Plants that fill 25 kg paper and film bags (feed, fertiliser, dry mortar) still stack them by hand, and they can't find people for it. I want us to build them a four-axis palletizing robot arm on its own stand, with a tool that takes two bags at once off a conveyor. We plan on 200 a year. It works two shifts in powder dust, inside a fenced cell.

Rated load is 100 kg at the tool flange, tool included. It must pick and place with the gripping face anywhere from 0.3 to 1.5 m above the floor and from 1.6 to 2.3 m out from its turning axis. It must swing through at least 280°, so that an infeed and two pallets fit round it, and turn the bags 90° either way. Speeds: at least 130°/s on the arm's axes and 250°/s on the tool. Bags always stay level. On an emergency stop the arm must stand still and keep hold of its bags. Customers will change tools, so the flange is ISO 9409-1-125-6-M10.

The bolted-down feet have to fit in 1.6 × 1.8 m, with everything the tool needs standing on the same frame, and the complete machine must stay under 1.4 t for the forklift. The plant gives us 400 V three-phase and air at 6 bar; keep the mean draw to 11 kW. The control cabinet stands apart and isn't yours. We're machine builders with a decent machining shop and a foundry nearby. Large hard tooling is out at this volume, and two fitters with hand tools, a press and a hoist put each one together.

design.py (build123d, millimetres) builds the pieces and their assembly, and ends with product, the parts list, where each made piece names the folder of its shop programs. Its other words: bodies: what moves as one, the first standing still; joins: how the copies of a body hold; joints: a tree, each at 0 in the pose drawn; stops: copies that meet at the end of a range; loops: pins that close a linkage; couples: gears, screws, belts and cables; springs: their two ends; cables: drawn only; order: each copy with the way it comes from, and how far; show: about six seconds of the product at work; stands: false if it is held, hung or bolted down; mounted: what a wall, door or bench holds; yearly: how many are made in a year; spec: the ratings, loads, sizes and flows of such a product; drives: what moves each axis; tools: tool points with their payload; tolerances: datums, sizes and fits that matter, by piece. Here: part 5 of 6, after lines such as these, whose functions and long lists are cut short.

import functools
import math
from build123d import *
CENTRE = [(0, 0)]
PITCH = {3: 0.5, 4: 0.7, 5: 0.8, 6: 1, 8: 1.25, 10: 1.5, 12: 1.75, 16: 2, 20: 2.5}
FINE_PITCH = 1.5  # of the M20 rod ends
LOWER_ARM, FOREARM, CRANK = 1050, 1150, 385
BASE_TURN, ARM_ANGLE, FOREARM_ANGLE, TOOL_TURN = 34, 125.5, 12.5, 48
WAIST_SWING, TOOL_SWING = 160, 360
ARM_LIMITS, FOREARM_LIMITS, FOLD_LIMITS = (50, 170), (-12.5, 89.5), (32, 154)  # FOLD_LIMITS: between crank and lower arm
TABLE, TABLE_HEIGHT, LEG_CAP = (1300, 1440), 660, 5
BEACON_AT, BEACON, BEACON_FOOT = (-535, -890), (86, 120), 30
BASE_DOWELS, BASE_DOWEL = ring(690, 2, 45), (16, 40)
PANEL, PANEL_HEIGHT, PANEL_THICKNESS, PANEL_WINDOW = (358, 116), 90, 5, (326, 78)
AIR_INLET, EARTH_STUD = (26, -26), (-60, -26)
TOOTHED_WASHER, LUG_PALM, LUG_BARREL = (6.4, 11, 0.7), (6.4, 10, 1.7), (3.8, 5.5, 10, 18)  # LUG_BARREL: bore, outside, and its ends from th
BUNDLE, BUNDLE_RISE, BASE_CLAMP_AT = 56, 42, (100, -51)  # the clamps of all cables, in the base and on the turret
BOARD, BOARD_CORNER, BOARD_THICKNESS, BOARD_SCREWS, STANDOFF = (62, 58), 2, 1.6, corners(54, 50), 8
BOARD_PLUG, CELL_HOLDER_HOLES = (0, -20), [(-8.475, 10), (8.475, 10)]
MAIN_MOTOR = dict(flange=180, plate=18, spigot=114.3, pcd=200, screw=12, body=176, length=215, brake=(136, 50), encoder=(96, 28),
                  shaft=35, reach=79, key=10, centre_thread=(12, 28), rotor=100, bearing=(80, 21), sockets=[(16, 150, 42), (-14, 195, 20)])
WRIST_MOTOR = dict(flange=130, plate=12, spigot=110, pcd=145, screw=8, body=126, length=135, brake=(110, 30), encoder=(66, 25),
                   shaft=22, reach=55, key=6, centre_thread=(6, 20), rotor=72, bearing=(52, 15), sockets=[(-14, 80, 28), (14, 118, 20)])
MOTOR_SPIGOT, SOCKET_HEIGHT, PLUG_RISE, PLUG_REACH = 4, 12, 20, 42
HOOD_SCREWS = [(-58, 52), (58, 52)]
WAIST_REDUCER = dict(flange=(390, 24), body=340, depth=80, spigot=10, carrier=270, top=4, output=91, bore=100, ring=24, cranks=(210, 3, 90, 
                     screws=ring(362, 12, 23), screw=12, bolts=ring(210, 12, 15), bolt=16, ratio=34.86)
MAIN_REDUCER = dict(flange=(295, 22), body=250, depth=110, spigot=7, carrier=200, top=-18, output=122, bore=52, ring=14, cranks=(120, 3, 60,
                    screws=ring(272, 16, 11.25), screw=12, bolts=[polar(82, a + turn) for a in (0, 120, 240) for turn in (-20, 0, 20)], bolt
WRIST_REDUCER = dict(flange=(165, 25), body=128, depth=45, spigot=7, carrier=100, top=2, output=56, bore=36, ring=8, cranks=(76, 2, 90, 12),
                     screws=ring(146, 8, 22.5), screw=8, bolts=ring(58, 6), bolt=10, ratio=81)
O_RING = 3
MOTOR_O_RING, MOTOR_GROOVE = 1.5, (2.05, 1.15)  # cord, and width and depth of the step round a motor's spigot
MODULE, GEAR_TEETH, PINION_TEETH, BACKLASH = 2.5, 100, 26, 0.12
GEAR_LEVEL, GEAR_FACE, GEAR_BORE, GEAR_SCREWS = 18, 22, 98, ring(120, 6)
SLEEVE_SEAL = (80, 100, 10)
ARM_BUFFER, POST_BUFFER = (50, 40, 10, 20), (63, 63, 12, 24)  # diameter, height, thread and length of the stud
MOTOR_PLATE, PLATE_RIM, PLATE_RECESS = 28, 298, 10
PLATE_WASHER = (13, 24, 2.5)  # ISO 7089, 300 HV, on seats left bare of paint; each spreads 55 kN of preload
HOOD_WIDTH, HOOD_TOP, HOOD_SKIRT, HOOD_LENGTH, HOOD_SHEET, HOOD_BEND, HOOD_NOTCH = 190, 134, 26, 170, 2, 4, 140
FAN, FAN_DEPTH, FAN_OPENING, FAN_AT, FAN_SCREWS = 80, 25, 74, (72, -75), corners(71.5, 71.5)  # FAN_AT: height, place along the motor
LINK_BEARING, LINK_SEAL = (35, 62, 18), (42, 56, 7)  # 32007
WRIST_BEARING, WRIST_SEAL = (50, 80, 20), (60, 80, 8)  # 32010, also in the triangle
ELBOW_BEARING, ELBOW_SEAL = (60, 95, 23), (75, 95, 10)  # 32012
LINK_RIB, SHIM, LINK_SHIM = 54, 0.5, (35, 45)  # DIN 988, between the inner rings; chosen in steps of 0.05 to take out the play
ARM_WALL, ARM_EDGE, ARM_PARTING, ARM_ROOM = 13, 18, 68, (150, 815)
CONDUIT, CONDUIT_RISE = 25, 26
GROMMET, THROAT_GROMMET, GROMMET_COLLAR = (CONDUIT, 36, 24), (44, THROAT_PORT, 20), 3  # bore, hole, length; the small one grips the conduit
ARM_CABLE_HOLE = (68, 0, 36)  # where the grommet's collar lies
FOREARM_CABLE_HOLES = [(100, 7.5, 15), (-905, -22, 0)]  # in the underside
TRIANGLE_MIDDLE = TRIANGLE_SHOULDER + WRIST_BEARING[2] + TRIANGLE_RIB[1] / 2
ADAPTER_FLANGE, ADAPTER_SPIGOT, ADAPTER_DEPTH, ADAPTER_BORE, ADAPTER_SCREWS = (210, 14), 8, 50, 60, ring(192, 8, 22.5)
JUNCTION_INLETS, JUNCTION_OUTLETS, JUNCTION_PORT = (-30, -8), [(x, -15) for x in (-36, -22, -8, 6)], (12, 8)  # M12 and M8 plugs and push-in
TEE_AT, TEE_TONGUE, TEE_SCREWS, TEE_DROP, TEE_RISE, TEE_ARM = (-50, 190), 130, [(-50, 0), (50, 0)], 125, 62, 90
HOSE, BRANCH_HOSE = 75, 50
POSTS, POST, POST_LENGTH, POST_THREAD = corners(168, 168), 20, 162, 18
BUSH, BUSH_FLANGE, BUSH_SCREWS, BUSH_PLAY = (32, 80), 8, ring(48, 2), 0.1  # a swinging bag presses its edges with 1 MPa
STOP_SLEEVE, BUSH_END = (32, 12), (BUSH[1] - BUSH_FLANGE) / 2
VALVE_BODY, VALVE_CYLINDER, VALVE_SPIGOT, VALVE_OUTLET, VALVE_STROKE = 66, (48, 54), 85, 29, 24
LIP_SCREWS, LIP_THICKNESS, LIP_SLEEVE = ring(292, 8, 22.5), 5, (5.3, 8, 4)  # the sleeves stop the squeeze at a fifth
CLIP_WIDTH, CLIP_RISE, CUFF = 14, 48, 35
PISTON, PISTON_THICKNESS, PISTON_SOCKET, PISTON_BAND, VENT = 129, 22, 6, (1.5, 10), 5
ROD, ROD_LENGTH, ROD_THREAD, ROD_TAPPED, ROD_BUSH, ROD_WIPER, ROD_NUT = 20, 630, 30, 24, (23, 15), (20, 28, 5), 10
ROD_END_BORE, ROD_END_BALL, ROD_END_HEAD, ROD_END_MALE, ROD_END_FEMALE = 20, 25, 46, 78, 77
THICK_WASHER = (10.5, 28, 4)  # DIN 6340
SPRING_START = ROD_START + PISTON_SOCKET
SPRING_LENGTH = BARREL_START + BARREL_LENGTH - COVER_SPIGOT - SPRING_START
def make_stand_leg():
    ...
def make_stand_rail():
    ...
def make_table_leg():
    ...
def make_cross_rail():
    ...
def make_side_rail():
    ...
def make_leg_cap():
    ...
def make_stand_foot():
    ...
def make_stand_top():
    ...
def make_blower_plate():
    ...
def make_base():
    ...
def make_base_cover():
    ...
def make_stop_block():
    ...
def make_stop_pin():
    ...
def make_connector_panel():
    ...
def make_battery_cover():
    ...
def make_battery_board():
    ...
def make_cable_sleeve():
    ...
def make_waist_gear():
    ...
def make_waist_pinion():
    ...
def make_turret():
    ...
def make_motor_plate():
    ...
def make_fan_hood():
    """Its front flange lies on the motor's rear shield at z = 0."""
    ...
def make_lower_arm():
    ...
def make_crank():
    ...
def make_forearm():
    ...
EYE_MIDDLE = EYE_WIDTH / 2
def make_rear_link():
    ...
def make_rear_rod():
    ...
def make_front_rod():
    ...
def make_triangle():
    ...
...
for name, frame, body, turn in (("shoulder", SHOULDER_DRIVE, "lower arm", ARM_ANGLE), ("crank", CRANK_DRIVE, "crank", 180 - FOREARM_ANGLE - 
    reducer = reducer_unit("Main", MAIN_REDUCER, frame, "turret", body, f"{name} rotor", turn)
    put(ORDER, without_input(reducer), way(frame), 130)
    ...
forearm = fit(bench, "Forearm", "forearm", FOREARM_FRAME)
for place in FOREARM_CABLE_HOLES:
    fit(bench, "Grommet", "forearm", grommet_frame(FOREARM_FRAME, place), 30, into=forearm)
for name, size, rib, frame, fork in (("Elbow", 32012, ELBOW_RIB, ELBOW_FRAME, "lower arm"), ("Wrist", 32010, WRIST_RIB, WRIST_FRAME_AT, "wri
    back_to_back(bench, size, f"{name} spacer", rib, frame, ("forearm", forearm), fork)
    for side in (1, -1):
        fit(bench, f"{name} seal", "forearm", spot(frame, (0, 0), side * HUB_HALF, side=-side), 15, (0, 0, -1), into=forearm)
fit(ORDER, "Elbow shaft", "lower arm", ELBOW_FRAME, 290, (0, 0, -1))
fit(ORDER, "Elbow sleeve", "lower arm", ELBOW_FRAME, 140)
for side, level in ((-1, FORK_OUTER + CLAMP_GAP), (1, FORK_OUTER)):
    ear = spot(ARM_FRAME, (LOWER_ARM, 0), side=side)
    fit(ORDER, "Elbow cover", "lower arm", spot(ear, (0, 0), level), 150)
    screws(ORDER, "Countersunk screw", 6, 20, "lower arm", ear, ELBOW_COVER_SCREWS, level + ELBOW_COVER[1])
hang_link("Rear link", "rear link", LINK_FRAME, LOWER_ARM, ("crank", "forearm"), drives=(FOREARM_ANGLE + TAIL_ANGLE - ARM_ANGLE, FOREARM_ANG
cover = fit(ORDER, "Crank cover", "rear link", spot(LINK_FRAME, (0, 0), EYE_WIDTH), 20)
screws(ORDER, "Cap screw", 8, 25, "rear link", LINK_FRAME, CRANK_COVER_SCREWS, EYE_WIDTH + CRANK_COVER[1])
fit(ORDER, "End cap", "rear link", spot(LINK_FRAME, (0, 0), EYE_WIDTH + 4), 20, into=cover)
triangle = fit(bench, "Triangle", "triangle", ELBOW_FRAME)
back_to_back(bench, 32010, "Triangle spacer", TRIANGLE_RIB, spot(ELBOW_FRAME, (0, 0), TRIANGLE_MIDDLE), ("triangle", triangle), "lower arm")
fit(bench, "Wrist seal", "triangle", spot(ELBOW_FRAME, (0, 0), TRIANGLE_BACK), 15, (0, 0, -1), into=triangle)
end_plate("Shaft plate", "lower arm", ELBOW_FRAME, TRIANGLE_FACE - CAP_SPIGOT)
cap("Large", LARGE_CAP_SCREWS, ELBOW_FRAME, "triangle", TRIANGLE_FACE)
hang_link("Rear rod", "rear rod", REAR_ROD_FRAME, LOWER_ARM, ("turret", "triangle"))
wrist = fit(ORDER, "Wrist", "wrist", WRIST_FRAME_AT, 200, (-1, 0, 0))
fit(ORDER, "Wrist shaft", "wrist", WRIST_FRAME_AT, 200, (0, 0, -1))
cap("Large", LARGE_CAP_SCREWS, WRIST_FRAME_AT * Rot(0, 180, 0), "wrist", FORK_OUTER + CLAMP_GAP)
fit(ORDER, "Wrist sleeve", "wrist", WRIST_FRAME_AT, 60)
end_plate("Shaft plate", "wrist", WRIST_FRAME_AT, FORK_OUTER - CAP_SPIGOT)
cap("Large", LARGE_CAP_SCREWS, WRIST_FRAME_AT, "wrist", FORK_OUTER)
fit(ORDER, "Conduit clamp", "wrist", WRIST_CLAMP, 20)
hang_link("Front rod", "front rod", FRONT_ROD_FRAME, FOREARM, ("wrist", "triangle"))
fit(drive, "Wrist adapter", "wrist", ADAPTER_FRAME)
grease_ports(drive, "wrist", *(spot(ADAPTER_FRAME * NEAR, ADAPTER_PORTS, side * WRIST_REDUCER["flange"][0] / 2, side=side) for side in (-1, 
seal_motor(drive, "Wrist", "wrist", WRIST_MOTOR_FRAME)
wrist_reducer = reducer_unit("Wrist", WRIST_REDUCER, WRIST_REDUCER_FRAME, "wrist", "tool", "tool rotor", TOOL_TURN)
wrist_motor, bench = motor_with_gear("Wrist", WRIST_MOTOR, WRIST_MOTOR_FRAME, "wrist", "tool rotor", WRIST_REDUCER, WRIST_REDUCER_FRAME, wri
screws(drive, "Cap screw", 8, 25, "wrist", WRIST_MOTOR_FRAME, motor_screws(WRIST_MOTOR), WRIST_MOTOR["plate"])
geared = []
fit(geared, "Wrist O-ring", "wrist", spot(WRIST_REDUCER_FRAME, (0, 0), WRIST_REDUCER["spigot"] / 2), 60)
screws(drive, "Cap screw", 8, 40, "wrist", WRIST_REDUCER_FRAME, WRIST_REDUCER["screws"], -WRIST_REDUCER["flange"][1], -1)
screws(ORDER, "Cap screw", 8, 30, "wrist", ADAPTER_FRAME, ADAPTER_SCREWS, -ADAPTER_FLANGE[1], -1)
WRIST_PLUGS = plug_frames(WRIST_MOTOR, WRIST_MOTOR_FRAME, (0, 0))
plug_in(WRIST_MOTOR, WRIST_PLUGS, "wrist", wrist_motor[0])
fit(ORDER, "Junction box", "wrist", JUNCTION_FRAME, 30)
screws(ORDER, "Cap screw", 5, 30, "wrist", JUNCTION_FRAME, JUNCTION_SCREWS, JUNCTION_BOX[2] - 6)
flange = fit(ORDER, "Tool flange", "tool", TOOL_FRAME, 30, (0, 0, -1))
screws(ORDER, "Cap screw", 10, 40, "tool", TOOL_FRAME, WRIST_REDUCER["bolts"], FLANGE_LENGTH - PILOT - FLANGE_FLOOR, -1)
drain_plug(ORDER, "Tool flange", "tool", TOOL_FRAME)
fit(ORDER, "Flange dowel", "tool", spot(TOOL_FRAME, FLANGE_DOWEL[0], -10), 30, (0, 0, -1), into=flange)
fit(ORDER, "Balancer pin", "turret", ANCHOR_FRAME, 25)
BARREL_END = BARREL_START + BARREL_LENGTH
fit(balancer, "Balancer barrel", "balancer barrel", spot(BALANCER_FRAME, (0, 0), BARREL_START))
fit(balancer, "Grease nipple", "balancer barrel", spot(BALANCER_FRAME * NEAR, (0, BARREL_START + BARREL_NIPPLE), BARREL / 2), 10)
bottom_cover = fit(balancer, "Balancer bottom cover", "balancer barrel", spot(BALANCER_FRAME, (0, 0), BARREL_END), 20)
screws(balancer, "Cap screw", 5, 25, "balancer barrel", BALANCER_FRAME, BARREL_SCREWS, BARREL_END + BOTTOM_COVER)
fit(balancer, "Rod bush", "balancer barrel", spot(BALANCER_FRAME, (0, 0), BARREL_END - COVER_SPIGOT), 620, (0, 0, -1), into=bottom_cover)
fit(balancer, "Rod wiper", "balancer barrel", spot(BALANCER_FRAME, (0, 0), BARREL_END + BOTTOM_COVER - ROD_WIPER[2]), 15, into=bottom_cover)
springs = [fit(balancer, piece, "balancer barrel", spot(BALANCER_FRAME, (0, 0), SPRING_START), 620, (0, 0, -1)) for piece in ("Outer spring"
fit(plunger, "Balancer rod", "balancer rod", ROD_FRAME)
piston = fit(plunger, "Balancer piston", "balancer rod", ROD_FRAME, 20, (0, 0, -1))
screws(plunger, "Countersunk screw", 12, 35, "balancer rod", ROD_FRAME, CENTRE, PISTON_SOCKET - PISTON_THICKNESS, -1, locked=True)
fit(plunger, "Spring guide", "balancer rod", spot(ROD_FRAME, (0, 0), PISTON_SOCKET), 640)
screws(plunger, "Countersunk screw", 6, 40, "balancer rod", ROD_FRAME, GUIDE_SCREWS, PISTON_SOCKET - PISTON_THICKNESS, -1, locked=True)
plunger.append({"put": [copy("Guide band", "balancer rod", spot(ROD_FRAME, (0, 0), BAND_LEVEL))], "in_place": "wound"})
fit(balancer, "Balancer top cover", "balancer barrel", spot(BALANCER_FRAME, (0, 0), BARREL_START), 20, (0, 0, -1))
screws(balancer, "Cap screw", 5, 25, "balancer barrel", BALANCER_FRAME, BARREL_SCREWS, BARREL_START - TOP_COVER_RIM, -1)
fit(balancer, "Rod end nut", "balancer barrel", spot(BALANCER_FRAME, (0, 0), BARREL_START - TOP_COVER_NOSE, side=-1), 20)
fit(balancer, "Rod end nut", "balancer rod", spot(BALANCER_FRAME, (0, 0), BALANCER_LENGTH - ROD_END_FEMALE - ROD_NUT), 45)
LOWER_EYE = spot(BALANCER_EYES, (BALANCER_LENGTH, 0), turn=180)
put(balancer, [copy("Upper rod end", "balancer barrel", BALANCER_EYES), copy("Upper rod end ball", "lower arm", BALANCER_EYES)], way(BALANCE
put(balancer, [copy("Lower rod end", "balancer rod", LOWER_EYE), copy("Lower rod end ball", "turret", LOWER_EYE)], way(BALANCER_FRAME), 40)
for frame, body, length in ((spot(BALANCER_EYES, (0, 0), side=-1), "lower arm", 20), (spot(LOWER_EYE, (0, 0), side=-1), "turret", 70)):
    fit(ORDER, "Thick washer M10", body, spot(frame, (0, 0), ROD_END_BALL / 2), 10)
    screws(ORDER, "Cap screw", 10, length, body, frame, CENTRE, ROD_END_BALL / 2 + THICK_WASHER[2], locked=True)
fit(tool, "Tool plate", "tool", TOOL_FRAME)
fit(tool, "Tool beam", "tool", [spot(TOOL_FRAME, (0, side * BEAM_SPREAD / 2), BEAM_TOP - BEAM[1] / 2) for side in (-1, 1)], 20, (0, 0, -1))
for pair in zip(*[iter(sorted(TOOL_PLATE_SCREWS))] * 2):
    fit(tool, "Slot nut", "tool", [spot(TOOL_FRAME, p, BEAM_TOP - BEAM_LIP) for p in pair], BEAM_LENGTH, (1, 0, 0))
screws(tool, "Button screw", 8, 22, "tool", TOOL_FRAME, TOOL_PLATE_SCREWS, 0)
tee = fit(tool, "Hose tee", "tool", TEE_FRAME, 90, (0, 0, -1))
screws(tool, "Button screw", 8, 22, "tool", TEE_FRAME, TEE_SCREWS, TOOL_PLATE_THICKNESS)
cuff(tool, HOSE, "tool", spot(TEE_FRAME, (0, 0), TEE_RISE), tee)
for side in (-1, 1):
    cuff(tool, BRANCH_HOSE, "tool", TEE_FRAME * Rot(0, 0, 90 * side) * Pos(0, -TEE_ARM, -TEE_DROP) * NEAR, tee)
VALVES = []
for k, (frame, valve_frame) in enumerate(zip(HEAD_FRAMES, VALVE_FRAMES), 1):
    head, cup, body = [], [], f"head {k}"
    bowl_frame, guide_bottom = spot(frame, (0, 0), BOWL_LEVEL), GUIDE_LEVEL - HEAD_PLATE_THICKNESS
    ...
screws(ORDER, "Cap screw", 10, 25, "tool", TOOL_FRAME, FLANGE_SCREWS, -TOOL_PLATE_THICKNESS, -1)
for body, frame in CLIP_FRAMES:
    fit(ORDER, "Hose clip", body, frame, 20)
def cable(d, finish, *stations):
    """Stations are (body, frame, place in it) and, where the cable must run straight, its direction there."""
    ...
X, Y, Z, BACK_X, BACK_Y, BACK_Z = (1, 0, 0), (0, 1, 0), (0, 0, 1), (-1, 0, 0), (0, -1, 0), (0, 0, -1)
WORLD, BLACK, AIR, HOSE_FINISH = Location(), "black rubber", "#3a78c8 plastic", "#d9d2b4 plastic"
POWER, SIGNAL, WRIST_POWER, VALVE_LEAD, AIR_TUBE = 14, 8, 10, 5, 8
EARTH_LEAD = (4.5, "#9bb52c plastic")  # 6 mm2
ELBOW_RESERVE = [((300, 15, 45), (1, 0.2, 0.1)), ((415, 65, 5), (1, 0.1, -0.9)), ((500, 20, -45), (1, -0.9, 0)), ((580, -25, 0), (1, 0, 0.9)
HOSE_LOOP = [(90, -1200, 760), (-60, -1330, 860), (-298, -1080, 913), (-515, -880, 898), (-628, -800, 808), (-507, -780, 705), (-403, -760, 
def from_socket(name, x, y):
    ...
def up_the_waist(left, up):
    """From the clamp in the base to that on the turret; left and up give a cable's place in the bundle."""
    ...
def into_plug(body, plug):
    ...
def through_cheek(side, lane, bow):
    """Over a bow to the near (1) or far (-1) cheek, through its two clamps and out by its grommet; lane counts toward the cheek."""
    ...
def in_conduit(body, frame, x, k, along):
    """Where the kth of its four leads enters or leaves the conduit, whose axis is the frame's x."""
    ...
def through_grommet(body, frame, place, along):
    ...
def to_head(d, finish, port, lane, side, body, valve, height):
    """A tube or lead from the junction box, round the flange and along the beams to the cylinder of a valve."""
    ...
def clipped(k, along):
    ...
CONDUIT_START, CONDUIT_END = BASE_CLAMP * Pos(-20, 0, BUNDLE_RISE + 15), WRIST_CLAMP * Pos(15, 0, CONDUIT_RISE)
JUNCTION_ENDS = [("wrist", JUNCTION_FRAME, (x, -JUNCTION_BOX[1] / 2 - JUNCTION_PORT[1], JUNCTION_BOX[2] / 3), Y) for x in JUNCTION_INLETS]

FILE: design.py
CABLES = [
    cable(POWER, BLACK, from_socket("Power", -5, 6), *up_the_waist(0, 6), ("turret", TURRET_FRAME, (-32, 63, 186), (-0.7, 1, -0.2)), into_plug("turret", WAIST_PLUGS[0])),
    cable(SIGNAL, BLACK, from_socket("Signal", 9, -8), *up_the_waist(0, 22), ("turret", TURRET_FRAME, (-15, 25, 170), (-1, 1, 0)), ("turret", TURRET_FRAME, (-70, 120, 175), Y), into_plug("turret", WAIST_PLUGS[1])),
    cable(POWER, BLACK, from_socket("Power", -30, 6), *up_the_waist(19.5, 2), *through_cheek(1, -4, (-29, -56, 182)), into_plug("turret", MAIN_PLUGS["shoulder"][0])),
    cable(SIGNAL, BLACK, from_socket("Signal", -5, -8), *up_the_waist(11, 18), *through_cheek(1, 7, (-15, -70, 178)), into_plug("turret", MAIN_PLUGS["shoulder"][1])),
    cable(POWER, BLACK, from_socket("Power", 20, 6), *up_the_waist(-19.5, 2), *through_cheek(-1, -4, (-22, 72, 191)), into_plug("turret", MAIN_PLUGS["crank"][0])),
    cable(SIGNAL, BLACK, from_socket("Signal", 23, -8), *up_the_waist(-11, 18), *through_cheek(-1, 7, (-46, 84, 168)), into_plug("turret", MAIN_PLUGS["crank"][1])),
    *(cable(d, finish, start, in_conduit("stand", CONDUIT_START, 0, k, X)) for k, (d, finish, start) in enumerate((
        (WRIST_POWER, BLACK, from_socket("Power", 0, -9)), (SIGNAL, BLACK, from_socket("Signal", -20, -8)),
        (AIR_TUBE, AIR, ("stand", PANEL_FRAME, (*AIR_INLET, PANEL_THICKNESS - 22), BACK_Z)), (VALVE_LEAD, BLACK, from_socket("Signal", 23, 4))))),
    cable(CONDUIT, BLACK, ("stand", CONDUIT_START, (0, 0, 0), X), *up_the_waist(0, -15), ("turret", TURRET_FRAME, (-30, -14, 198), (-0.45, -0.3, 1)),
          ("turret", TURRET_FRAME, (-110, -32, 255), (-1, -0.1, 0.15)), ("lower arm", ARM_FRAME, (0, 15, ARM_CABLE_HOLE[2]), (1, -0.3, 0)),
          ("lower arm", ARM_GROMMET, (0, 0, GROMMET_COLLAR), BACK_Z), ("lower arm", ARM_FRAME, (ARM_ROOM[0] + 10, *ARM_CABLE_HOLE[1:]), X),
          *(("lower arm", ARM_FRAME, at, along) for at, along in ELBOW_RESERVE), ("lower arm", ARM_THROAT, (0, 0, -10), (0, -0.3, 1)), ("lower arm", ARM_FRAME, (925, -45, 8)),
          through_grommet("forearm", FOREARM_FRAME, FOREARM_CABLE_HOLES[0], BACK_Z), ("forearm", FOREARM_FRAME, (0, 105, 5), BACK_X),
          ("forearm", FOREARM_FRAME, (-330, 90, 0), BACK_X), ("forearm", FOREARM_FRAME, (-780, 65, 0), (-1, 0.5, 0)),
          through_grommet("forearm", FOREARM_FRAME, FOREARM_CABLE_HOLES[1], Z), ("wrist", WRIST_FRAME_AT, (215, -45, -65), (-0.4, -0.1, -0.7)), ("wrist", WRIST_FRAME_AT, (70, -55, -170), (-1, -0.6, 0)),
          ("wrist", CONDUIT_END, (-25, 0, 0), X), ("wrist", CONDUIT_END, (0, 0, 0), X)),
    *(cable(d, BLACK, in_conduit("wrist", CONDUIT_END, 0, k, X), ("wrist", WRIST_FRAME_AT, *bow), into_plug("wrist", plug))
      for k, (d, bow, plug) in enumerate(zip((WRIST_POWER, SIGNAL), (((-145, -30, -105), (-0.1, 0.3, 0.4)), ((-155, -10, -125), Y)), WRIST_PLUGS))),

    *(cable(d, finish, in_conduit("wrist", CONDUIT_END, 0, k, X), ("wrist", WRIST_FRAME_AT, (-140, -95, -130), BACK_Y), ("wrist", WRIST_FRAME_AT, (-95, -125, -105), (1, 0.3, 0)), end)
      for k, (d, finish, end) in enumerate(zip((AIR_TUBE, VALVE_LEAD), (AIR, BLACK), JUNCTION_ENDS), 2)),
    *(cable(4, BLACK, ("turret", motor, (-5, -MAIN_MOTOR["body"] / 2 - SOCKET_HEIGHT - PLUG_RISE - 9, 150), BACK_X), ("turret", motor, (-100, -80, 145)),
            ("turret", motor, (-HOOD_WIDTH / 2 - FAN_DEPTH / 2, FAN_AT[0] - FAN / 2, MAIN_MOTOR["length"] + FAN_AT[1]), Y))
      for motor in (WAIST_MOTOR_FRAME, MAIN_DRIVES["shoulder"][2], MAIN_DRIVES["crank"][2])),
    cable(5, BLACK, ("stand", BOARD_FRAME, (*BOARD_PLUG, BOARD_THICKNESS + 6), Z), ("stand", PANEL_FRAME, (-90, 18, -60)), (*from_socket("Signal", -20, 4)[:3], Z)),
    cable(*EARTH_LEAD, from_socket("Power", -50, -10), ("stand", PANEL_FRAME, (20, -12, -50), BACK_X), ("stand", PANEL_LUG, (0, 0, 0), BACK_X)),
    cable(*EARTH_LEAD, from_socket("Power", -50, 10), ("stand", ROOF_LUG, (0, 0, 0), BACK_X)),
    cable(*EARTH_LEAD, ("stand", FOOT_LUG, (0, 0, 0), X), ("stand", STAND_LUG, (0, 0, 0), BACK_X)),
    *(to_head(d, finish, port, side * lane, side, body, valve, height) for d, finish, ports, lane, height in ((6, AIR, JUNCTION_OUTLETS[1:3], 5, 18), (3, BLACK, JUNCTION_OUTLETS[::3], 12, 34))
      for port, side, body, valve in zip(ports, (-1, 1), ("head 1", "head 2"), VALVE_FRAMES)),
    cable(7, BLACK, ("stand", STAND_FRAME, (BEACON_AT[0], BEACON_AT[1] - BEACON[0] / 2, TABLE_HEIGHT + 12), BACK_Y), ("stand", STAND_FRAME, (-560, -950, 560), BACK_Z), ("stand", STAND_FRAME, (-570, -950, 30), BACK_Z)),
    cable(POWER, BLACK, ("stand", BLOWER_FRAME, (60, -10, BLOWER_AXIS + 120), X), ("stand", STAND_FRAME, (380, -700, 800), BACK_Z), ("stand", STAND_FRAME, (380, -700, 10), BACK_Z)),
    cable(HOSE, HOSE_FINISH, ("stand", BLOWER_FRAME, BLOWER_PORTS[0], BACK_Y), *(("stand", STAND_FRAME, at) for at in HOSE_LOOP), ("turret", WORLD, (156, -320, 1241)), clipped(0, X), clipped(1, X),
          ("triangle", WORLD, (-745, -295, 2560)), ("triangle", WORLD, (-1000, -270, 2612)), clipped(2, BACK_X), ("front rod", WORLD, (-1680, -235, 2462)), clipped(3, BACK_X),
          ("wrist", WRIST_FRAME_AT, (-385, 250, -110)), ("wrist", WRIST_FRAME_AT, (-420, 20, -230)), ("tool", TEE_FRAME, (0, 0, TEE_RISE), BACK_Z)),
    *(cable(BRANCH_HOSE, HOSE_FINISH, ("tool", TEE_FRAME, (side * TEE_ARM, 0, -TEE_DROP), (side, 0, 0)), ("tool", TOOL_FRAME, (side * 370, TEE_AT[1], -200)),
            (body, valve, (0, VALVE_SPIGOT, VALVE_OUTLET), BACK_Y)) for side, body, valve in zip((-1, 1), ("head 1", "head 2"), VALVE_FRAMES)),
]


# ================================================================ pieces
YELLOW, DARK, RED, GREY = "#e6d116 paint", "#1b1b1d paint", "#7d1a1f paint", "#c5c8bd paint"
IRON, ALLOY, MILD, C45, TEMPERED, ALUMINIUM = "ductile iron", "aluminium A356", "mild steel S235", "steel C45", "alloy steel 42CrMo4", "aluminium 6061-T6"
MADE = [
    (MILD, GREY, ["Stand foot", "Table leg", "Leg cap", "Side rail", "Cross rail", "Stand leg", "Stand rail", "Blower plate", "Stand top"]),
    (IRON, YELLOW, ["Base", "Turret", "Crank", "Rear link", "Rear rod", "Front rod", "Triangle"]),
    (ALLOY, YELLOW, ["Lower arm", "Forearm", "Wrist"]),  # ordered from the foundry in temper T6
    (ALLOY, "aluminium", ["Suction bowl"]),
    (MILD, YELLOW, ["Stop block", "Connector panel"]),
    (ALUMINIUM, YELLOW, ["Motor plate", "Crank cover"]),
    (MILD, DARK, ["Battery cover", "Balancer barrel", "Balancer top cover", "Balancer bottom cover"]),
    ("steel DC01", RED, ["Fan hood"]),
    ("galvanised steel DX51D", "zinc steel", ["Base cover"]),  # left bare, so that its screws earth it
    ("structural steel S355", "blackened steel", ["Stop pin"]),  # from normalised bar
    ("FR4", "green plastic", ["Battery board"]),
    (TEMPERED, "steel", ["Waist gear", "Waist pinion", "Link pin", "Drive pin", "Balancer pin", "Elbow shaft", "Wrist shaft"]),  # from quenched and tempered bar
    ("hardened shaft steel", "steel", ["Guide post"]),
    (C45, "blackened steel", ["Balancer rod", "Tool flange", "Cable sleeve", "Pin plate", "Shaft plate"]),
    (C45, "steel", ["Elbow spacer", "Wrist spacer", "Triangle spacer", "Elbow sleeve", "Wrist sleeve"]),
    ("acetal (POM)", "white plastic", ["Spring guide"]),
    ("cast iron", "cast iron", ["Balancer piston"]),
    (ALUMINIUM, DARK, ["Small cap", "Large cap", "Elbow cover", "Wrist adapter"]),
    ("spring steel", "blackened steel", ["Outer spring", "Inner spring"]),
    (ALUMINIUM, "aluminium", ["Tool plate", "Head carrier", "Head neck", "Guide plate", "Tie plate", "Bag screen"]),
    ("aluminium 6063-T6", "aluminium", ["Tool beam"]),
    ("rubber NBR", "black rubber", ["Sealing lip"]),
]
PIECES = {name: {"folder": name.lower().replace(" ", "_"), "material": material, "finish": finish} for material, finish, names in MADE for name in names}
STANDARDS = {"Cap screw": "ISO4762", "Button screw": "ISO7380", "Countersunk screw": "ISO10642", "Hexagon bolt": "ISO4017"}
PIECES |= {name: {"bought": f"{STANDARDS[kind]} M{m}x{length}", "finish": "blackened steel"} for name, (kind, m, length) in SCREWS.items()}
PIECES |= {name: {"bought": size} for name, size in (("Nut M16", "ISO4032 M16"), ("Nut M20", "ISO4032 M20"), ("Earth nut", "ISO4032 M6"), ("Washer M20", "ISO7089 M20"), ("Washer M10", "ISO7089 M10"),
                                                     ("Pinion set screw, thread lock", "ISO4026 M8x8"), ("Clinch nut", "CLINCH M4"), ("Flange dowel", "ISO2338 10x20"),
                                                     ("Base dowel", "ISO2338 {}x{}".format(*BASE_DOWEL)), ("Washer M12", "ISO7089 M12"))}
for name in ("Cap screw M12x45", "Cap screw M12x75", "Washer M12"):
    PIECES[name]["finish"] = YELLOW


def threads(points, m, start, end, male=False, pitch=None):
    return [{"male": male, "d": m, "pitch": pitch or PITCH[m], "from": [*p, start], "to": [*p, end]} for p in points]


def buy(name, sold_as, finish="steel", material="steel", **more):
    PIECES[name] = {"bought": sold_as, "finish": finish, "material": material, **more}


for name, motor, sold_as, grams in (
        ("Main", MAIN_MOTOR, "AC servo motor 180 flange, 5.5 kW, 400 V, 35 N m, 88 N m peak, 3500 rpm, with 24 V spring brake 40 N m, thermal protector and 17-bit absolute encoder", (7500, 13500, 3200, 250, 450, 8200)),
        ("Wrist", WRIST_MOTOR, "AC servo motor 130 flange, 1 kW, 400 V, 4.8 N m, 14 N m peak, 4000 rpm, with 24 V spring brake 8 N m, thermal protector and 17-bit absolute encoder", (2100, 3300, 950, 120, 150, 2000))):
    for part, mass, finish in zip(("frame", "stator", "brake", "encoder", "bearing", "rotor"), grams, (DARK, "copper", "steel", "black plastic", "steel", "steel")):
        buy(f"{name} motor {part}", sold_as, finish, "aluminium" if part in ("frame", "encoder") else "steel", grams=mass)
    PIECES[f"{name} motor rotor"]["threads"] = threads(CENTRE, motor["centre_thread"][0], -motor["reach"], motor["centre_thread"][1] - motor["reach"])
    buy(f"{name} motor O-ring", f"O-ring {motor['spigot']:.0f} x {MOTOR_O_RING}, nbr 70", "black rubber", "rubber NBR")
PIECES["Main motor frame"]["threads"] = threads(HOOD_SCREWS, 5, MAIN_MOTOR["length"], MAIN_MOTOR["length"] - 14)
for name, reducer, sold_as, finish, grams in (
        ("Waist", WAIST_REDUCER, "hollow cycloidal reducer size 260C, 34.86:1, 2550 N m, 6370 N m peak, with main bearings for 12700 N m", YELLOW, (21000, 3200, 2600, 32000)),
        ("Main", MAIN_REDUCER, "cycloidal reducer size 380N, 139:1, 3700 N m, 9300 N m peak, with main bearings for 7000 N m", YELLOW, (15500, 1000, 1100, 24500)),
        ("Wrist", WRIST_REDUCER, "cycloidal reducer size 42N, 81:1, 410 N m, 1030 N m peak, with main bearings for 1660 N m", DARK, (2900, 160, 300, 2900))):
    for part, mass in zip(("case", "bearing", "input", "carrier"), grams):
        buy(f"{name} reducer {part}", sold_as, finish if part in ("case", "carrier") else "steel", grams=mass)
    if reducer is not MAIN_REDUCER:
        PIECES[f"{name} reducer carrier"]["threads"] = threads(reducer["bolts"], reducer["bolt"], -reducer["output"], 2 * reducer["bolt"] - reducer["output"])
    buy(f"{name} O-ring", f"O-ring {reducer['body'] - 5} x {O_RING}, nbr 70", "black rubber", "rubber NBR")
PIECES["Waist reducer input"]["threads"] = threads(GEAR_SCREWS, 8, GEAR_LEVEL, GEAR_LEVEL - 14)
for size, sizes in ((32007, LINK_BEARING), (32010, WRIST_BEARING), (32012, ELBOW_BEARING)):
    for part in ("outer", "inner"):
        buy(f"Bearing {size} {part} ring", "taper roller bearing {}, {} x {} x {}".format(size, *sizes))
for name, sizes in (("Link", LINK_SEAL), ("Wrist", WRIST_SEAL), ("Elbow", ELBOW_SEAL), ("Sleeve", SLEEVE_SEAL)):
    buy(f"{name} seal", "rotary shaft seal {} x {} x {}, type A, nbr".format(*sizes), "black rubber", "rubber NBR")
buy("Link shim", "shim ring {} x {} x {}, steel, DIN 988".format(*LINK_SHIM, SHIM))
for name, hose in (("Large", HOSE), ("Small", BRANCH_HOSE)):
    buy(f"{name} hose cuff", f"end cuff for suction hose {hose}, with worm-drive hose clamp DIN 3017", HOSE_FINISH, "PVC", grams=hose)
for end, sold_as, thread in (("Upper", "spherical joint head ISO 12240-4, bore 20, M20 x 1.5 stud, 42.5 kN", {"male": True, "from": [31, 0, 0], "to": [ROD_END_MALE, 0, 0]}),
                             ("Lower", "spherical joint head ISO 12240-4, bore 20, M20 x 1.5 shank, 42.5 kN", {"male": False, "from": [ROD_END_FEMALE, 0, 0], "to": [ROD_END_FEMALE - ROD_THREAD - 3, 0, 0]})):
    buy(f"{end} rod end", sold_as, "zinc steel", threads=[{"d": ROD, "pitch": FINE_PITCH, **thread}])
    buy(f"{end} rod end ball", sold_as)
buy("Rod end nut", "thin hexagon nut ISO 8675 M20 x 1.5", "zinc steel", threads=threads(CENTRE, ROD, 0, ROD_NUT, pitch=FINE_PITCH))
buy("Rod bush", "wrapped bush {} x {} x {}, steel-backed PTFE".format(ROD, *ROD_BUSH), "bronze")
buy("Rod wiper", "steel-cased rod wiper {} x {} x {}, nbr".format(*ROD_WIPER), "black rubber", "rubber NBR")
buy("Guide band", "piston guide band {1} x {0}, PTFE with bronze, cut from the roll".format(*PISTON_BAND), "bronze", "PTFE", flexible=True)
buy("Thick washer M10", "hardened washer DIN 6340 M10, 10.5 x 28 x 4", "blackened steel")
buy("Toothed washer M6", "toothed lock washer DIN 6798 A, 6.4 x 11 x 0.7", "zinc steel")
buy("End cap", "sealing end cap 85 x 10, steel in nbr", DARK, "rubber NBR", grams=60)
for name, sizes, shore, grams in (("Arm buffer", ARM_BUFFER, 90, 125), ("Post buffer", POST_BUFFER, 95, 300)):
    buy(name, "polyurethane buffer {1} x {2}, {0} Shore A, M{3} stud".format(shore, *sizes), "#d9c53a plastic", "TPU", grams=grams, threads=threads(CENTRE, sizes[2], 0, -sizes[3], True))
buy("Ring terminal", "bare ring terminal 6 mm2, M6", "tin", "copper, tinned", grams=2.1)
buy("Lifting eye", "forged lifting eye M16, 700 kg", "zinc steel", threads=threads(CENTRE, 16, 0, -27, True))
buy("Grease nipple", "cone-headed lubricating nipple M10x1", "zinc steel", threads=threads(CENTRE, 10, 0, -5.5, True, 1))
buy("Grease plug", "taper screw plug DIN906 M10x1, steel, hexagon socket 5", "zinc steel", threads=threads(CENTRE, 10, 0, -8, True, 1))
for name, sizes in (("Grommet", GROMMET), ("Throat grommet", THROAT_GROMMET)):
    buy(name, "rubber sleeve grommet for a {1} mm hole, bore {0}, {2} long".format(*sizes), "black rubber", "rubber NBR")
buy("Distance sleeve", "plain round spacer {} x {} x {}".format(*LIP_SLEEVE), "brass", "brass")
buy("Cooling fan", "axial fan 80 x 80 x 25, 24 V, 3 W, 64 m3/h, with finger guard", "black plastic", "PBT-GF30", grams=110)
buy("Large motor plug", "angled keyed motor plug M40, 8 poles, 630 V, 70 A", DARK, "zinc", grams=380)
buy("Medium motor plug", "angled keyed motor plug M23, 8 poles, 630 V, 30 A", DARK, "zinc", grams=140)
buy("Small motor plug", "angled keyed encoder plug M17, 12 poles, signal coding, 60 V, 3 A", DARK, "zinc", grams=60)
for name, size, insert, grams in (("Power", "24B", "12 contacts and earth, 1000 V, 70 A", (380, 520)), ("Signal", "10B", "42 contacts, 250 V, 10 A", (160, 220))):
    for part, housing, mass in zip(("socket", "plug"), ("bulkhead housing with single lever", "hood with gland"), grams):
        buy(f"{name} {part}", f"rectangular connector size {size}, {housing}, keyed insert, {insert}", "#8b8f92 paint", "aluminium", grams=mass)
buy("Air bulkhead", "push-in bulkhead union for 8 mm tube, M16 x 1.5", "nickel", "brass", threads=threads(CENTRE, 16, 0, -22, True, FINE_PITCH))
buy("Bulkhead nut", "thin hexagon nut M16 x 1.5", "nickel", "brass", threads=threads(CENTRE, 16, 0, 5, pitch=FINE_PITCH))
buy("Board standoff", "hexagon standoff M3 x 8, tapped through", "brass", "brass", threads=threads(CENTRE, 3, 0, STANDOFF))
buy("Junction box", "valve terminal with two 3/2 solenoid valves and two sensor inputs, M12 plug, push-in fittings, 24 V, 2 W", "black plastic", "PA6-GF30", grams=380)
buy("Slot nut", "sliding block M8 for slot 8, 22 long, with spring ball", "zinc steel", grams=12.6, threads=threads(CENTRE, 8, 0, -6.4))
buy("Guide bush", "centre-flanged plain linear bush {} x {} x {}, dry-running polymer liner".format(POST, *BUSH), DARK, "aluminium", grams=115)
buy("Stop sleeve", "polyurethane stop ring {1} x {0} x {2}, 80 Shore A".format(POST + 1, *STOP_SLEEVE), "black rubber", "TPU", grams=7)
for part, finish, mass in (("body", "aluminium", 620), ("poppet", "aluminium", 110), ("cap", DARK, 25)):
    buy(f"Release valve {part}", "air-operated 3/2 vacuum poppet valve DN40, hollow stem, spring-opened, cylinder 40 x 24, 6 bar, with reed sensor", finish, "aluminium", grams=mass)
buy("Hose tee", "flanged hose tee 75 / 50 / 50, aluminium", DARK, "aluminium", threads=threads(TEE_SCREWS, 8, 0, -12))
for part, finish, material in (("magnet", "#e8d8d4 plastic", "magnet"), ("lamp", "#a8202a plastic", "PC")):
    buy(f"Beacon {part}", "LED warning beacon on a magnet, red, 24 V, 3 W", finish, material, grams=130)
for name, d in (("Hose clip", HOSE), ("Bundle clamp", BUNDLE), ("Conduit clamp", CONDUIT)):
    buy(name, f"pipe clamp {d} with M8 stud", "zinc steel", threads=threads(CENTRE, 8, 0, -12, True))
buy("Vacuum blower", "side-channel blower 5.5 kW, 400 V, 530 m3/h, -300 mbar, with filter and relief valve", "#4a4c4e paint", "aluminium", grams=70000)


def hinge(name, on, moves, frame, limits=None, **more):
    return {"name": name, "type": "hinge", "on": on, "moves": moves, "at": point(frame), "axis": way(frame), **({"range": list(limits)} if limits else {}), **more}


def slide(name, on, moves, frame, limits, **more):
    return {**hinge(name, on, moves, frame, limits, **more), "type": "slide"}


def loop(first, second, frame):
    return {"between": [first, second], "at": point(frame), "axis": way(frame)}


def geared(follower, joint, ratio, parts):
    return {"follows": follower, "drive": joint, "ratio": ratio, "between": [parts[3], parts[4]], "unit": True}


def servo(joint, motor, rated, peak, speed):
    return {"joint": joint, "by": [motor[1], motor[-1]], "rated": rated, "peak": peak, "speed": speed, "brake": True}


def register(face, level, d, *more, placed=()):
    """The face and bore on which a reducer seats; more and placed are points on further registers, the last held in place to the first."""
    return {"general": "ISO 2768-mK", "datums": [[0, -d / 2 - 5, face], [0, -d / 2, level]],
            "features": [{"at": at, "size": "JS9", "ra": 1.6} for at in ([0, -d / 2, level], *more)] + [{"at": at, "size": "JS9", "position": 0.1} for at in placed]}


WAIST_POSE = 90 - BASE_TURN


def copies(piece, shape):
    return [place * shape for place in PLACES[piece]]


if __name__ == "__main__":
    assembly = Compound(children=[
        *copies("Stand foot", make_stand_foot()),  # Stand foot
        *copies("Table leg", make_table_leg()),  # Table leg
        *copies("Leg cap", make_leg_cap()),  # Leg cap
        *copies("Side rail", make_side_rail()),  # Side rail
        *copies("Cross rail", make_cross_rail()),  # Cross rail
        *copies("Stand leg", make_stand_leg()),  # Stand leg
        *copies("Stand rail", make_stand_rail()),  # Stand rail
        *copies("Blower plate", make_blower_plate()),  # Blower plate

        *copies("Stand top", make_stand_top()),  # Stand top
        *copies("Beacon magnet", make_beacon_magnet()),  # Beacon magnet
        *copies("Beacon lamp", make_beacon_lamp()),  # Beacon lamp
        *copies("Vacuum blower", make_vacuum_blower()),  # Vacuum blower
        *copies("Hexagon bolt M16x45", screw("Hexagon bolt", 16, 45)),  # Hexagon bolt M16x45
        *copies("Nut M16", nut(16, 24, 14.8)),  # Nut M16
        *copies("Large hose cuff", hose_cuff(HOSE)),  # Large hose cuff
        *copies("Base", make_base()),  # Base
        *copies("Washer M20", washer(21, 37, 3)),  # Washer M20
        *copies("Cap screw M20x70", screw("Cap screw", 20, 70)),  # Cap screw M20x70
        *copies("Nut M20", nut(20, 30, 18)),  # Nut M20
        *copies("Base dowel", dowel(*BASE_DOWEL)),  # Base dowel
        *copies("Bundle clamp", pipe_clamp(BUNDLE, BUNDLE_RISE)),  # Bundle clamp
        *copies("Lifting eye", make_lifting_eye()),  # Lifting eye
        *copies("Stop block", make_stop_block()),  # Stop block
        *copies("Base cover", make_base_cover()),  # Base cover
        *copies("Cable sleeve", make_cable_sleeve()),  # Cable sleeve
        *copies("Countersunk screw M6x20", screw("Countersunk screw", 6, 20)),  # Countersunk screw M6x20
        *copies("Connector panel", make_connector_panel()),  # Connector panel
        *copies("Power socket", panel_socket("Power")),  # Power socket
        *copies("Signal socket", panel_socket("Signal")),  # Signal socket
        *copies("Button screw M4x8", screw("Button screw", 4, 8)),  # Button screw M4x8
        *copies("Power plug", panel_plug("Power")),  # Power plug
        *copies("Signal plug", panel_plug("Signal")),  # Signal plug
        *copies("Air bulkhead", make_air_bulkhead()),  # Air bulkhead
        *copies("Bulkhead nut", nut(16, 19, 5)),  # Bulkhead nut
        *copies("Cap screw M6x16", screw("Cap screw", 6, 16)),  # Cap screw M6x16
        *copies("Toothed washer M6", washer(*TOOTHED_WASHER)),  # Toothed washer M6
        *copies("Ring terminal", make_ring_terminal()),  # Ring terminal
        *copies("Earth nut", nut(6, 10, 5.2)),  # Earth nut
        *copies("Button screw M6x12", screw("Button screw", 6, 12)),  # Button screw M6x12
        *copies("Battery cover", make_battery_cover()),  # Battery cover
        *copies("Board standoff", make_board_standoff()),  # Board standoff
        *copies("Button screw M3x5", screw("Button screw", 3, 5)),  # Button screw M3x5
        *copies("Battery board", make_battery_board()),  # Battery board
        *copies("Button screw M4x6", screw("Button screw", 4, 6)),  # Button screw M4x6
        *copies("Turret", make_turret()),  # Turret
        *copies("Sleeve seal", lip_seal(*SLEEVE_SEAL)),  # Sleeve seal
        *copies("Stop pin", make_stop_pin()),  # Stop pin
        *copies("Arm buffer", buffer(*ARM_BUFFER)),  # Arm buffer
        *copies("Post buffer", buffer(*POST_BUFFER)),  # Post buffer
        *copies("Grease nipple", make_grease_nipple()),  # Grease nipple
        *copies("Grease plug", make_grease_plug()),  # Grease plug
        *copies("Waist reducer case", reducer_case(WAIST_REDUCER)),  # Waist reducer case
        *copies("Waist reducer bearing", reducer_bearing(WAIST_REDUCER)),  # Waist reducer bearing
        *copies("Waist reducer input", make_waist_reducer_input()),  # Waist reducer input
        *copies("Waist reducer carrier", reducer_carrier(WAIST_REDUCER)),  # Waist reducer carrier
        *copies("Waist O-ring", o_ring(WAIST_REDUCER)),  # Waist O-ring
        *copies("Waist gear", make_waist_gear()),  # Waist gear
        *copies("Cap screw M8x35", screw("Cap screw", 8, 35)),  # Cap screw M8x35
        *copies("Cap screw M12x45", screw("Cap screw", 12, 45)),  # Cap screw M12x45
        *copies("Cap screw M16x55", screw("Cap screw", 16, 55)),  # Cap screw M16x55
        *copies("Main motor frame", motor_frame(MAIN_MOTOR)),  # Main motor frame
        *copies("Main motor stator", motor_stator(MAIN_MOTOR)),  # Main motor stator
        *copies("Main motor brake", motor_brake(MAIN_MOTOR)),  # Main motor brake
        *copies("Main motor encoder", motor_encoder(MAIN_MOTOR)),  # Main motor encoder
        *copies("Main motor bearing", motor_bearing(MAIN_MOTOR)),  # Main motor bearing
        *copies("Main motor rotor", motor_rotor(MAIN_MOTOR)),  # Main motor rotor
        *copies("Waist pinion", make_waist_pinion()),  # Waist pinion
        *copies("Countersunk screw M12x70, thread lock", screw("Countersunk screw", 12, 70)),  # Countersunk screw M12x70, thread lock
        *copies("Pinion set screw, thread lock", make_set_screw()),  # Pinion set screw, thread lock
        *copies("Main motor O-ring", motor_o_ring(MAIN_MOTOR)),  # Main motor O-ring
        *copies("Cap screw M12x35, thread lock", screw("Cap screw", 12, 35)),  # Cap screw M12x35, thread lock
        *copies("Fan hood", make_fan_hood()),  # Fan hood
        *copies("Clinch nut", make_clinch_nut()),  # Clinch nut
        *copies("Cooling fan", make_cooling_fan()),  # Cooling fan
        *copies("Button screw M4x30", screw("Button screw", 4, 30)),  # Button screw M4x30
        *copies("Button screw M5x10", screw("Button screw", 5, 10)),  # Button screw M5x10
        *copies("Large motor plug", motor_plug(MAIN_MOTOR["sockets"][0][2])),  # Large motor plug
        *copies("Medium motor plug", motor_plug(WRIST_MOTOR["sockets"][0][2])),  # Medium motor plug
        *copies("Small motor plug", motor_plug(MAIN_MOTOR["sockets"][1][2])),  # Small motor plug
        *copies("Lower arm", make_lower_arm()),  # Lower arm
        *copies("Grommet", grommet(*GROMMET)),  # Grommet
        *copies("Throat grommet", grommet(*THROAT_GROMMET)),  # Throat grommet
        *copies("Crank", make_crank()),  # Crank
        *copies("Main reducer case", reducer_case(MAIN_REDUCER)),  # Main reducer case
        *copies("Main reducer bearing", reducer_bearing(MAIN_REDUCER)),  # Main reducer bearing
        *copies("Main reducer input", input_gear(MAIN_REDUCER, MAIN_MOTOR, MOTOR_PLATE)),  # Main reducer input
        *copies("Cap screw M12x70, thread lock", screw("Cap screw", 12, 70)),  # Cap screw M12x70, thread lock
        *copies("Main reducer carrier", reducer_carrier(MAIN_REDUCER)),  # Main reducer carrier
        *copies("Cap screw M16x120, thread lock", screw("Cap screw", 16, 120)),  # Cap screw M16x120, thread lock
        *copies("Main O-ring", o_ring(MAIN_REDUCER)),  # Main O-ring
        *copies("Motor plate", make_motor_plate()),  # Motor plate
        *copies("Washer M12", washer(*PLATE_WASHER)),  # Washer M12
        *copies("Cap screw M12x75", screw("Cap screw", 12, 75)),  # Cap screw M12x75
        *copies("Forearm", make_forearm()),  # Forearm
        *copies("Elbow shaft", make_elbow_shaft()),  # Elbow shaft
        *copies("Elbow spacer", make_elbow_spacer()),  # Elbow spacer
        *copies("Elbow sleeve", make_elbow_sleeve()),  # Elbow sleeve
        *copies("Elbow seal", lip_seal(*ELBOW_SEAL)),  # Elbow seal
        *copies("Bearing 32012 outer ring", outer_ring(ELBOW_BEARING)),  # Bearing 32012 outer ring
        *copies("Bearing 32012 inner ring", inner_ring(ELBOW_BEARING)),  # Bearing 32012 inner ring
        *copies("Elbow cover", make_elbow_cover()),  # Elbow cover
        *copies("Wrist seal", lip_seal(*WRIST_SEAL)),  # Wrist seal
        *copies("Link pin", make_link_pin()),  # Link pin
        *copies("Drive pin", make_drive_pin()),  # Drive pin
        *copies("Washer M10", washer(10.5, 20, 2)),  # Washer M10
        *copies("Cap screw M10x35, thread lock", screw("Cap screw", 10, 35)),  # Cap screw M10x35, thread lock
        *copies("Rear link", make_rear_link()),  # Rear link
        *copies("Link seal", lip_seal(*LINK_SEAL)),  # Link seal
        *copies("Bearing 32007 outer ring", outer_ring(LINK_BEARING)),  # Bearing 32007 outer ring
        *copies("Bearing 32007 inner ring", inner_ring(LINK_BEARING)),  # Bearing 32007 inner ring
        *copies("Pin plate", make_pin_plate()),  # Pin plate
        *copies("Countersunk screw M12x100, thread lock", screw("Countersunk screw", 12, 100)),  # Countersunk screw M12x100, thread lock
        *copies("Link shim", shim(*LINK_SHIM)),  # Link shim
        *copies("Small cap", make_small_cap()),  # Small cap
        *copies("Countersunk screw M5x16", screw("Countersunk screw", 5, 16)),  # Countersunk screw M5x16
        *copies("Crank cover", make_crank_cover()),  # Crank cover
        *copies("Cap screw M8x25", screw("Cap screw", 8, 25)),  # Cap screw M8x25
        *copies("End cap", make_end_cap()),  # End cap
        *copies("Triangle", make_triangle()),  # Triangle
        *copies("Triangle spacer", make_triangle_spacer()),  # Triangle spacer
        *copies("Bearing 32010 outer ring", outer_ring(WRIST_BEARING)),  # Bearing 32010 outer ring
        *copies("Bearing 32010 inner ring", inner_ring(WRIST_BEARING)),  # Bearing 32010 inner ring
        *copies("Shaft plate", make_shaft_plate()),  # Shaft plate
        *copies("Countersunk screw M12x30, thread lock", screw("Countersunk screw", 12, 30)),  # Countersunk screw M12x30, thread lock
        *copies("Large cap", make_large_cap()),  # Large cap
        *copies("Rear rod", make_rear_rod()),  # Rear rod
        *copies("Wrist", make_wrist()),  # Wrist
        *copies("Wrist shaft", make_wrist_shaft()),  # Wrist shaft
        *copies("Wrist spacer", make_wrist_spacer()),  # Wrist spacer
        *copies("Wrist sleeve", make_wrist_sleeve()),  # Wrist sleeve
        *copies("Conduit clamp", pipe_clamp(CONDUIT, CONDUIT_RISE)),  # Conduit clamp
        *copies("Front rod", make_front_rod()),  # Front rod
        *copies("Wrist adapter", make_wrist_adapter()),  # Wrist adapter
        *copies("Wrist motor O-ring", motor_o_ring(WRIST_MOTOR)),  # Wrist motor O-ring
        *copies("Wrist motor frame", motor_frame(WRIST_MOTOR)),  # Wrist motor frame
        *copies("Wrist motor stator", motor_stator(WRIST_MOTOR)),  # Wrist motor stator
        *copies("Wrist motor brake", motor_brake(WRIST_MOTOR)),  # Wrist motor brake
        *copies("Wrist motor encoder", motor_encoder(WRIST_MOTOR)),  # Wrist motor encoder
        *copies("Wrist motor bearing", motor_bearing(WRIST_MOTOR)),  # Wrist motor bearing
        *copies("Wrist motor rotor", motor_rotor(WRIST_MOTOR)),  # Wrist motor rotor
        *copies("Wrist reducer case", reducer_case(WRIST_REDUCER)),  # Wrist reducer case
        *copies("Wrist reducer bearing", reducer_bearing(WRIST_REDUCER)),  # Wrist reducer bearing
        *copies("Wrist reducer input", input_gear(WRIST_REDUCER, WRIST_MOTOR, ADAPTER_DEPTH + ADAPTER_SPIGOT)),  # Wrist reducer input
        *copies("Cap screw M6x55, thread lock", screw("Cap screw", 6, 55)),  # Cap screw M6x55, thread lock
        *copies("Wrist reducer carrier", reducer_carrier(WRIST_REDUCER)),  # Wrist reducer carrier
        *copies("Wrist O-ring", o_ring(WRIST_REDUCER)),  # Wrist O-ring
        *copies("Cap screw M8x40", screw("Cap screw", 8, 40)),  # Cap screw M8x40
        *copies("Cap screw M8x30", screw("Cap screw", 8, 30)),  # Cap screw M8x30
        *copies("Junction box", make_junction_box()),  # Junction box
        *copies("Cap screw M5x30", screw("Cap screw", 5, 30)),  # Cap screw M5x30
        *copies("Tool flange", make_tool_flange()),  # Tool flange
        *copies("Cap screw M10x40", screw("Cap screw", 10, 40)),  # Cap screw M10x40
        *copies("Flange dowel", dowel(10, 20)),  # Flange dowel
        *copies("Balancer pin", make_balancer_pin()),  # Balancer pin
        *copies("Balancer barrel", make_balancer_barrel()),  # Balancer barrel
        *copies("Balancer bottom cover", make_balancer_bottom_cover()),  # Balancer bottom cover
        *copies("Cap screw M5x25", screw("Cap screw", 5, 25)),  # Cap screw M5x25
        *copies("Rod bush", make_rod_bush()),  # Rod bush
        *copies("Rod wiper", lip_seal(*ROD_WIPER)),  # Rod wiper
        *copies("Outer spring", make_outer_spring()),  # Outer spring
        *copies("Inner spring", make_inner_spring()),  # Inner spring
        *copies("Balancer rod", make_balancer_rod()),  # Balancer rod
        *copies("Balancer piston", make_balancer_piston()),  # Balancer piston
        *copies("Guide band", make_guide_band()),  # Guide band
        *copies("Spring guide", make_spring_guide()),  # Spring guide
        *copies("Countersunk screw M6x40, thread lock", screw("Countersunk screw", 6, 40)),  # Countersunk screw M6x40, thread lock
        *copies("Countersunk screw M12x35, thread lock", screw("Countersunk screw", 12, 35)),  # Countersunk screw M12x35, thread lock
        *copies("Balancer top cover", make_balancer_top_cover()),  # Balancer top cover
        *copies("Rod end nut", nut(20, 30, ROD_NUT)),  # Rod end nut
        *copies("Upper rod end", make_upper_rod_end()),  # Upper rod end
        *copies("Upper rod end ball", make_rod_end_ball()),  # Upper rod end ball
        *copies("Lower rod end", make_lower_rod_end()),  # Lower rod end
        *copies("Lower rod end ball", make_rod_end_ball()),  # Lower rod end ball
        *copies("Thick washer M10", washer(*THICK_WASHER)),  # Thick washer M10
        *copies("Cap screw M10x20, thread lock", screw("Cap screw", 10, 20)),  # Cap screw M10x20, thread lock
        *copies("Cap screw M10x70, thread lock", screw("Cap screw", 10, 70)),  # Cap screw M10x70, thread lock
        *copies("Tool plate", make_tool_plate()),  # Tool plate
        *copies("Tool beam", make_tool_beam()),  # Tool beam
        *copies("Slot nut", make_slot_nut()),  # Slot nut
        *copies("Button screw M8x22", screw("Button screw", 8, 22)),  # Button screw M8x22
        *copies("Hose tee", make_hose_tee()),  # Hose tee
        *copies("Small hose cuff", hose_cuff(BRANCH_HOSE)),  # Small hose cuff
        *copies("Guide plate", make_guide_plate()),  # Guide plate
        *copies("Head neck", make_head_neck()),  # Head neck
        *copies("Cap screw M8x25, thread lock", screw("Cap screw", 8, 25)),  # Cap screw M8x25, thread lock
        *copies("Guide bush", make_guide_bush()),  # Guide bush
        *copies("Cap screw M5x16", screw("Cap screw", 5, 16)),  # Cap screw M5x16
        *copies("Suction bowl", make_suction_bowl()),  # Suction bowl
        *copies("Guide post", make_guide_post()),  # Guide post
        *copies("Sealing lip", make_sealing_lip()),  # Sealing lip
        *copies("Distance sleeve", make_distance_sleeve()),  # Distance sleeve
        *copies("Bag screen", make_bag_screen()),  # Bag screen
        *copies("Button screw M5x20, thread lock", screw("Button screw", 5, 20)),  # Button screw M5x20, thread lock
        *copies("Release valve body", make_valve_body()),  # Release valve body
        *copies("Release valve poppet", make_valve_poppet()),  # Release valve poppet
        *copies("Release valve cap", make_valve_cap()),  # Release valve cap
        *copies("Cap screw M5x80", screw("Cap screw", 5, 80)),  # Cap screw M5x80
        *copies("Stop sleeve", make_stop_sleeve()),  # Stop sleeve
        *copies("Tie plate", make_tie_plate()),  # Tie plate
        *copies("Head carrier", make_head_carrier()),  # Head carrier
        *copies("Cap screw M8x22", screw("Cap screw", 8, 22)),  # Cap screw M8x22
        *copies("Cap screw M10x25", screw("Cap screw", 10, 25)),  # Cap screw M10x25
        *copies("Hose clip", pipe_clamp(HOSE + 1, CLIP_RISE)),  # Hose clip
    ])

product = {
    "name": "Four-axis bag palletizing robot arm with twin suction head",
    "yearly": 200,
    "pieces": PIECES,

    "bodies": BODIES,
    "joins": JOINS,
    "joints": [
        hinge("waist", "stand", "turret", TURRET_FRAME, (-WAIST_SWING - WAIST_POSE, WAIST_SWING - WAIST_POSE)),
        # The controller also keeps crank and lower arm within FOLD_LIMITS of each other, which two ranges can't say; a buffer stands 2 degrees past each of these six limits.
        hinge("shoulder", "turret", "lower arm", SHOULDER_FRAME, (limit - ARM_ANGLE for limit in ARM_LIMITS)),
        hinge("crank", "turret", "crank", SHOULDER_FRAME, (limit - FOREARM_ANGLE for limit in FOREARM_LIMITS)),
        hinge("elbow", "lower arm", "forearm", ELBOW_FRAME),
        hinge("crank pin", "crank", "rear link", spot(LINK_FRAME, (0, 0), EYE_MIDDLE)),
        hinge("triangle pivot", "lower arm", "triangle", spot(ELBOW_FRAME, (0, 0), TRIANGLE_MIDDLE)),
        hinge("horn pin", "turret", "rear rod", spot(REAR_ROD_FRAME, (0, 0), EYE_MIDDLE)),
        hinge("wrist pivot", "forearm", "wrist", WRIST_FRAME_AT),
        hinge("wrist pin", "wrist", "front rod", spot(FRONT_ROD_FRAME, (0, 0), EYE_MIDDLE)),
        # The range is the bare flange's. The twin head looks the same after half a turn, so its tool data limit it to 100 degrees each way, for which hose and leads have their loops.
        hinge("tool turn", "wrist", "tool", WRIST_REDUCER_FRAME, (-TOOL_SWING, TOOL_SWING)),
        hinge("balancer eye", "lower arm", "balancer barrel", BALANCER_EYES),  # both rod ends are spherical
        slide("balancer stroke", "balancer barrel", "balancer rod", spot(BALANCER_FRAME, (0, 0), BARREL_END), None),
        hinge("waist gear", "turret", "waist gear", TURRET_FRAME),
        hinge("waist rotor", "turret", "waist rotor", WAIST_MOTOR_FRAME),
        *(hinge(f"{name} rotor", "turret", f"{name} rotor", frame) for name, (_, _, frame) in MAIN_DRIVES.items()),
        hinge("tool rotor", "wrist", "tool rotor", WRIST_MOTOR_FRAME),
        *(slide(f"head {k} float", "tool", f"head {k}", spot(frame, (0, 0), GUIDE_LEVEL), (0, HEAD_STROKE), holds_by="load") for k, frame in enumerate(HEAD_FRAMES, 1)),
        *(slide(f"valve {k}", f"head {k}", f"poppet {k}", frame, (-VALVE_STROKE, 0)) for k, frame in enumerate(VALVE_FRAMES, 1)),
    ],
    "loops": [
        loop("rear link", "forearm", spot(LINK_FRAME, (LOWER_ARM, 0), EYE_MIDDLE)),
        loop("rear rod", "triangle", spot(REAR_ROD_FRAME, (LOWER_ARM, 0), EYE_MIDDLE)),
        loop("front rod", "triangle", spot(FRONT_ROD_FRAME, (FOREARM, 0), EYE_MIDDLE)),
        loop("balancer rod", "turret", LOWER_EYE),
    ],
    "couples": [
        geared("waist gear", "waist", WAIST_REDUCER["ratio"], waist_reducer),
        {"follows": "waist rotor", "drive": "waist gear", "ratio": -GEAR_TEETH / PINION_TEETH, "between": [waist_pinion, waist_gear]},
        geared("shoulder rotor", "shoulder", MAIN_REDUCER["ratio"], MAIN_DRIVES["shoulder"][1]),
        geared("crank rotor", "crank", -MAIN_REDUCER["ratio"], MAIN_DRIVES["crank"][1]),
        geared("tool rotor", "tool turn", WRIST_REDUCER["ratio"], wrist_reducer),
    ],
    "stops": [stop for k in (1, 2) for stop in ({"joint": f"head {k} float", "at": 0, "between": [f"Stop sleeve-{4 * k}", f"Guide bush-{4 * k}"]},
                                                {"joint": f"head {k} float", "at": HEAD_STROKE, "between": [f"Guide bush-{4 * k}", f"Suction bowl-{k}"]})],
    "springs": [{"copy": spring, "from": ["balancer rod", point(BALANCER_FRAME, z=SPRING_START)], "to": ["balancer barrel", point(BALANCER_FRAME, z=SPRING_START + SPRING_LENGTH)]} for spring in springs],
    # In the poses that the controller allows, weight and payload ask 1250 N m of the shoulder (3000 without the balancer) and 2000 of the crank.
    # They tilt the waist's bearings with 11 kN m at most. Beyond 2.1 m of reach the controller starts and stops the waist with 3000 N m, which keeps the shoulder's under 6800.
    "drives": [
        servo("waist", waist_motor, 1960, 4900, 148),
        servo("shoulder", MAIN_DRIVES["shoulder"][0], 3700, 9300, 148),
        servo("crank", MAIN_DRIVES["crank"][0], 3700, 9300, 148),
        servo("tool turn", wrist_motor, 310, 900, 296),
        *({"joint": f"valve {k}", "by": valve[:2], "rated": 320, "peak": 380, "speed": 300} for k, valve in enumerate(VALVES, 1)),  # air shuts them and a spring opens them
    ],
    "tools": [{"on": flange, "at": point(TOOL_FRAME), "payload_kg": 100}],  # the rating at the flange, of which this tool takes 46 kg and its two bags 50
    # Supply, from the cabinet through the two panel connectors:
    #   400 V three-phase, 25 A, feeds four servo drives (three of 17 A, 42 A peak, one of 3.5 A, 10 A peak) through contacts of 70 A (30 A at the wrist motor); each has its own breaker, and stop buttons and the gate switch remove their torque and drop the brakes.
    #   24 V, 10 A, feeds the brake outputs of the drives (1 A each, 0.6 A at the wrist), three fans (0.13 A each) and two solenoid valves (0.1 A each).
    #   5 V, 0.2 A from each drive feeds its encoder; the 3.6 V cell on the battery board keeps the turn counts while the cabinet is off.
    #   Air at 6 bar comes in at the bulkhead union; the blower has its own 400 V, 12 A motor breaker and contactor, which a protective stop leaves on.
    #   Protective earth runs in 6 mm2 from the power connector to a bare boss in the base and to the panel's stud, and from the base's foot to the stand; each motor cable earths its motor.
    # Waist, shoulder and crank: a 14 mm cable (4 x 4 mm2, brake pair, fan pair) and an 8 mm encoder cable each; the fan's lead branches off at the plug.
    # Wrist: a 25 mm conduit of 21 bore. The motor cable (10 mm: 4 x 1 mm2, brake pair) and the encoder cable (8 mm) run through it unbroken to the motor's plugs;
    #   the 24 V valve and sensor lead (5 mm) and the air tube (8 mm) end at the junction box, which carries nothing over 24 V.
    # The motor cores use the power connector; brake and fan pairs branch off to the signal connector
    # Clamps and gripping grommets hold the cables on each side of every joint; the hose slides in its clips.
    "cables": CABLES,
    "order": ORDER,
    "show": [
        {"move": {"shoulder": 6, "crank": 9, "head 1 float": 25, "head 2 float": 25}, "seconds": 0.8},
        {"move": {"shoulder": -22, "crank": -6, "head 1 float": 0, "head 2 float": 0}, "seconds": 1},
        {"move": {"waist": -170, "tool turn": 90}, "seconds": 1.6},
        {"move": {"shoulder": 18, "crank": 32}, "seconds": 1.1},
        {"move": {"valve 1": -VALVE_STROKE, "valve 2": -VALVE_STROKE}, "seconds": 0.3},
        {"move": {"shoulder": -15, "crank": 0}, "seconds": 0.9},
        {"move": {"waist": 0, "shoulder": 0, "tool turn": 0, "valve 1": 0, "valve 2": 0}, "seconds": 1.6},
    ],
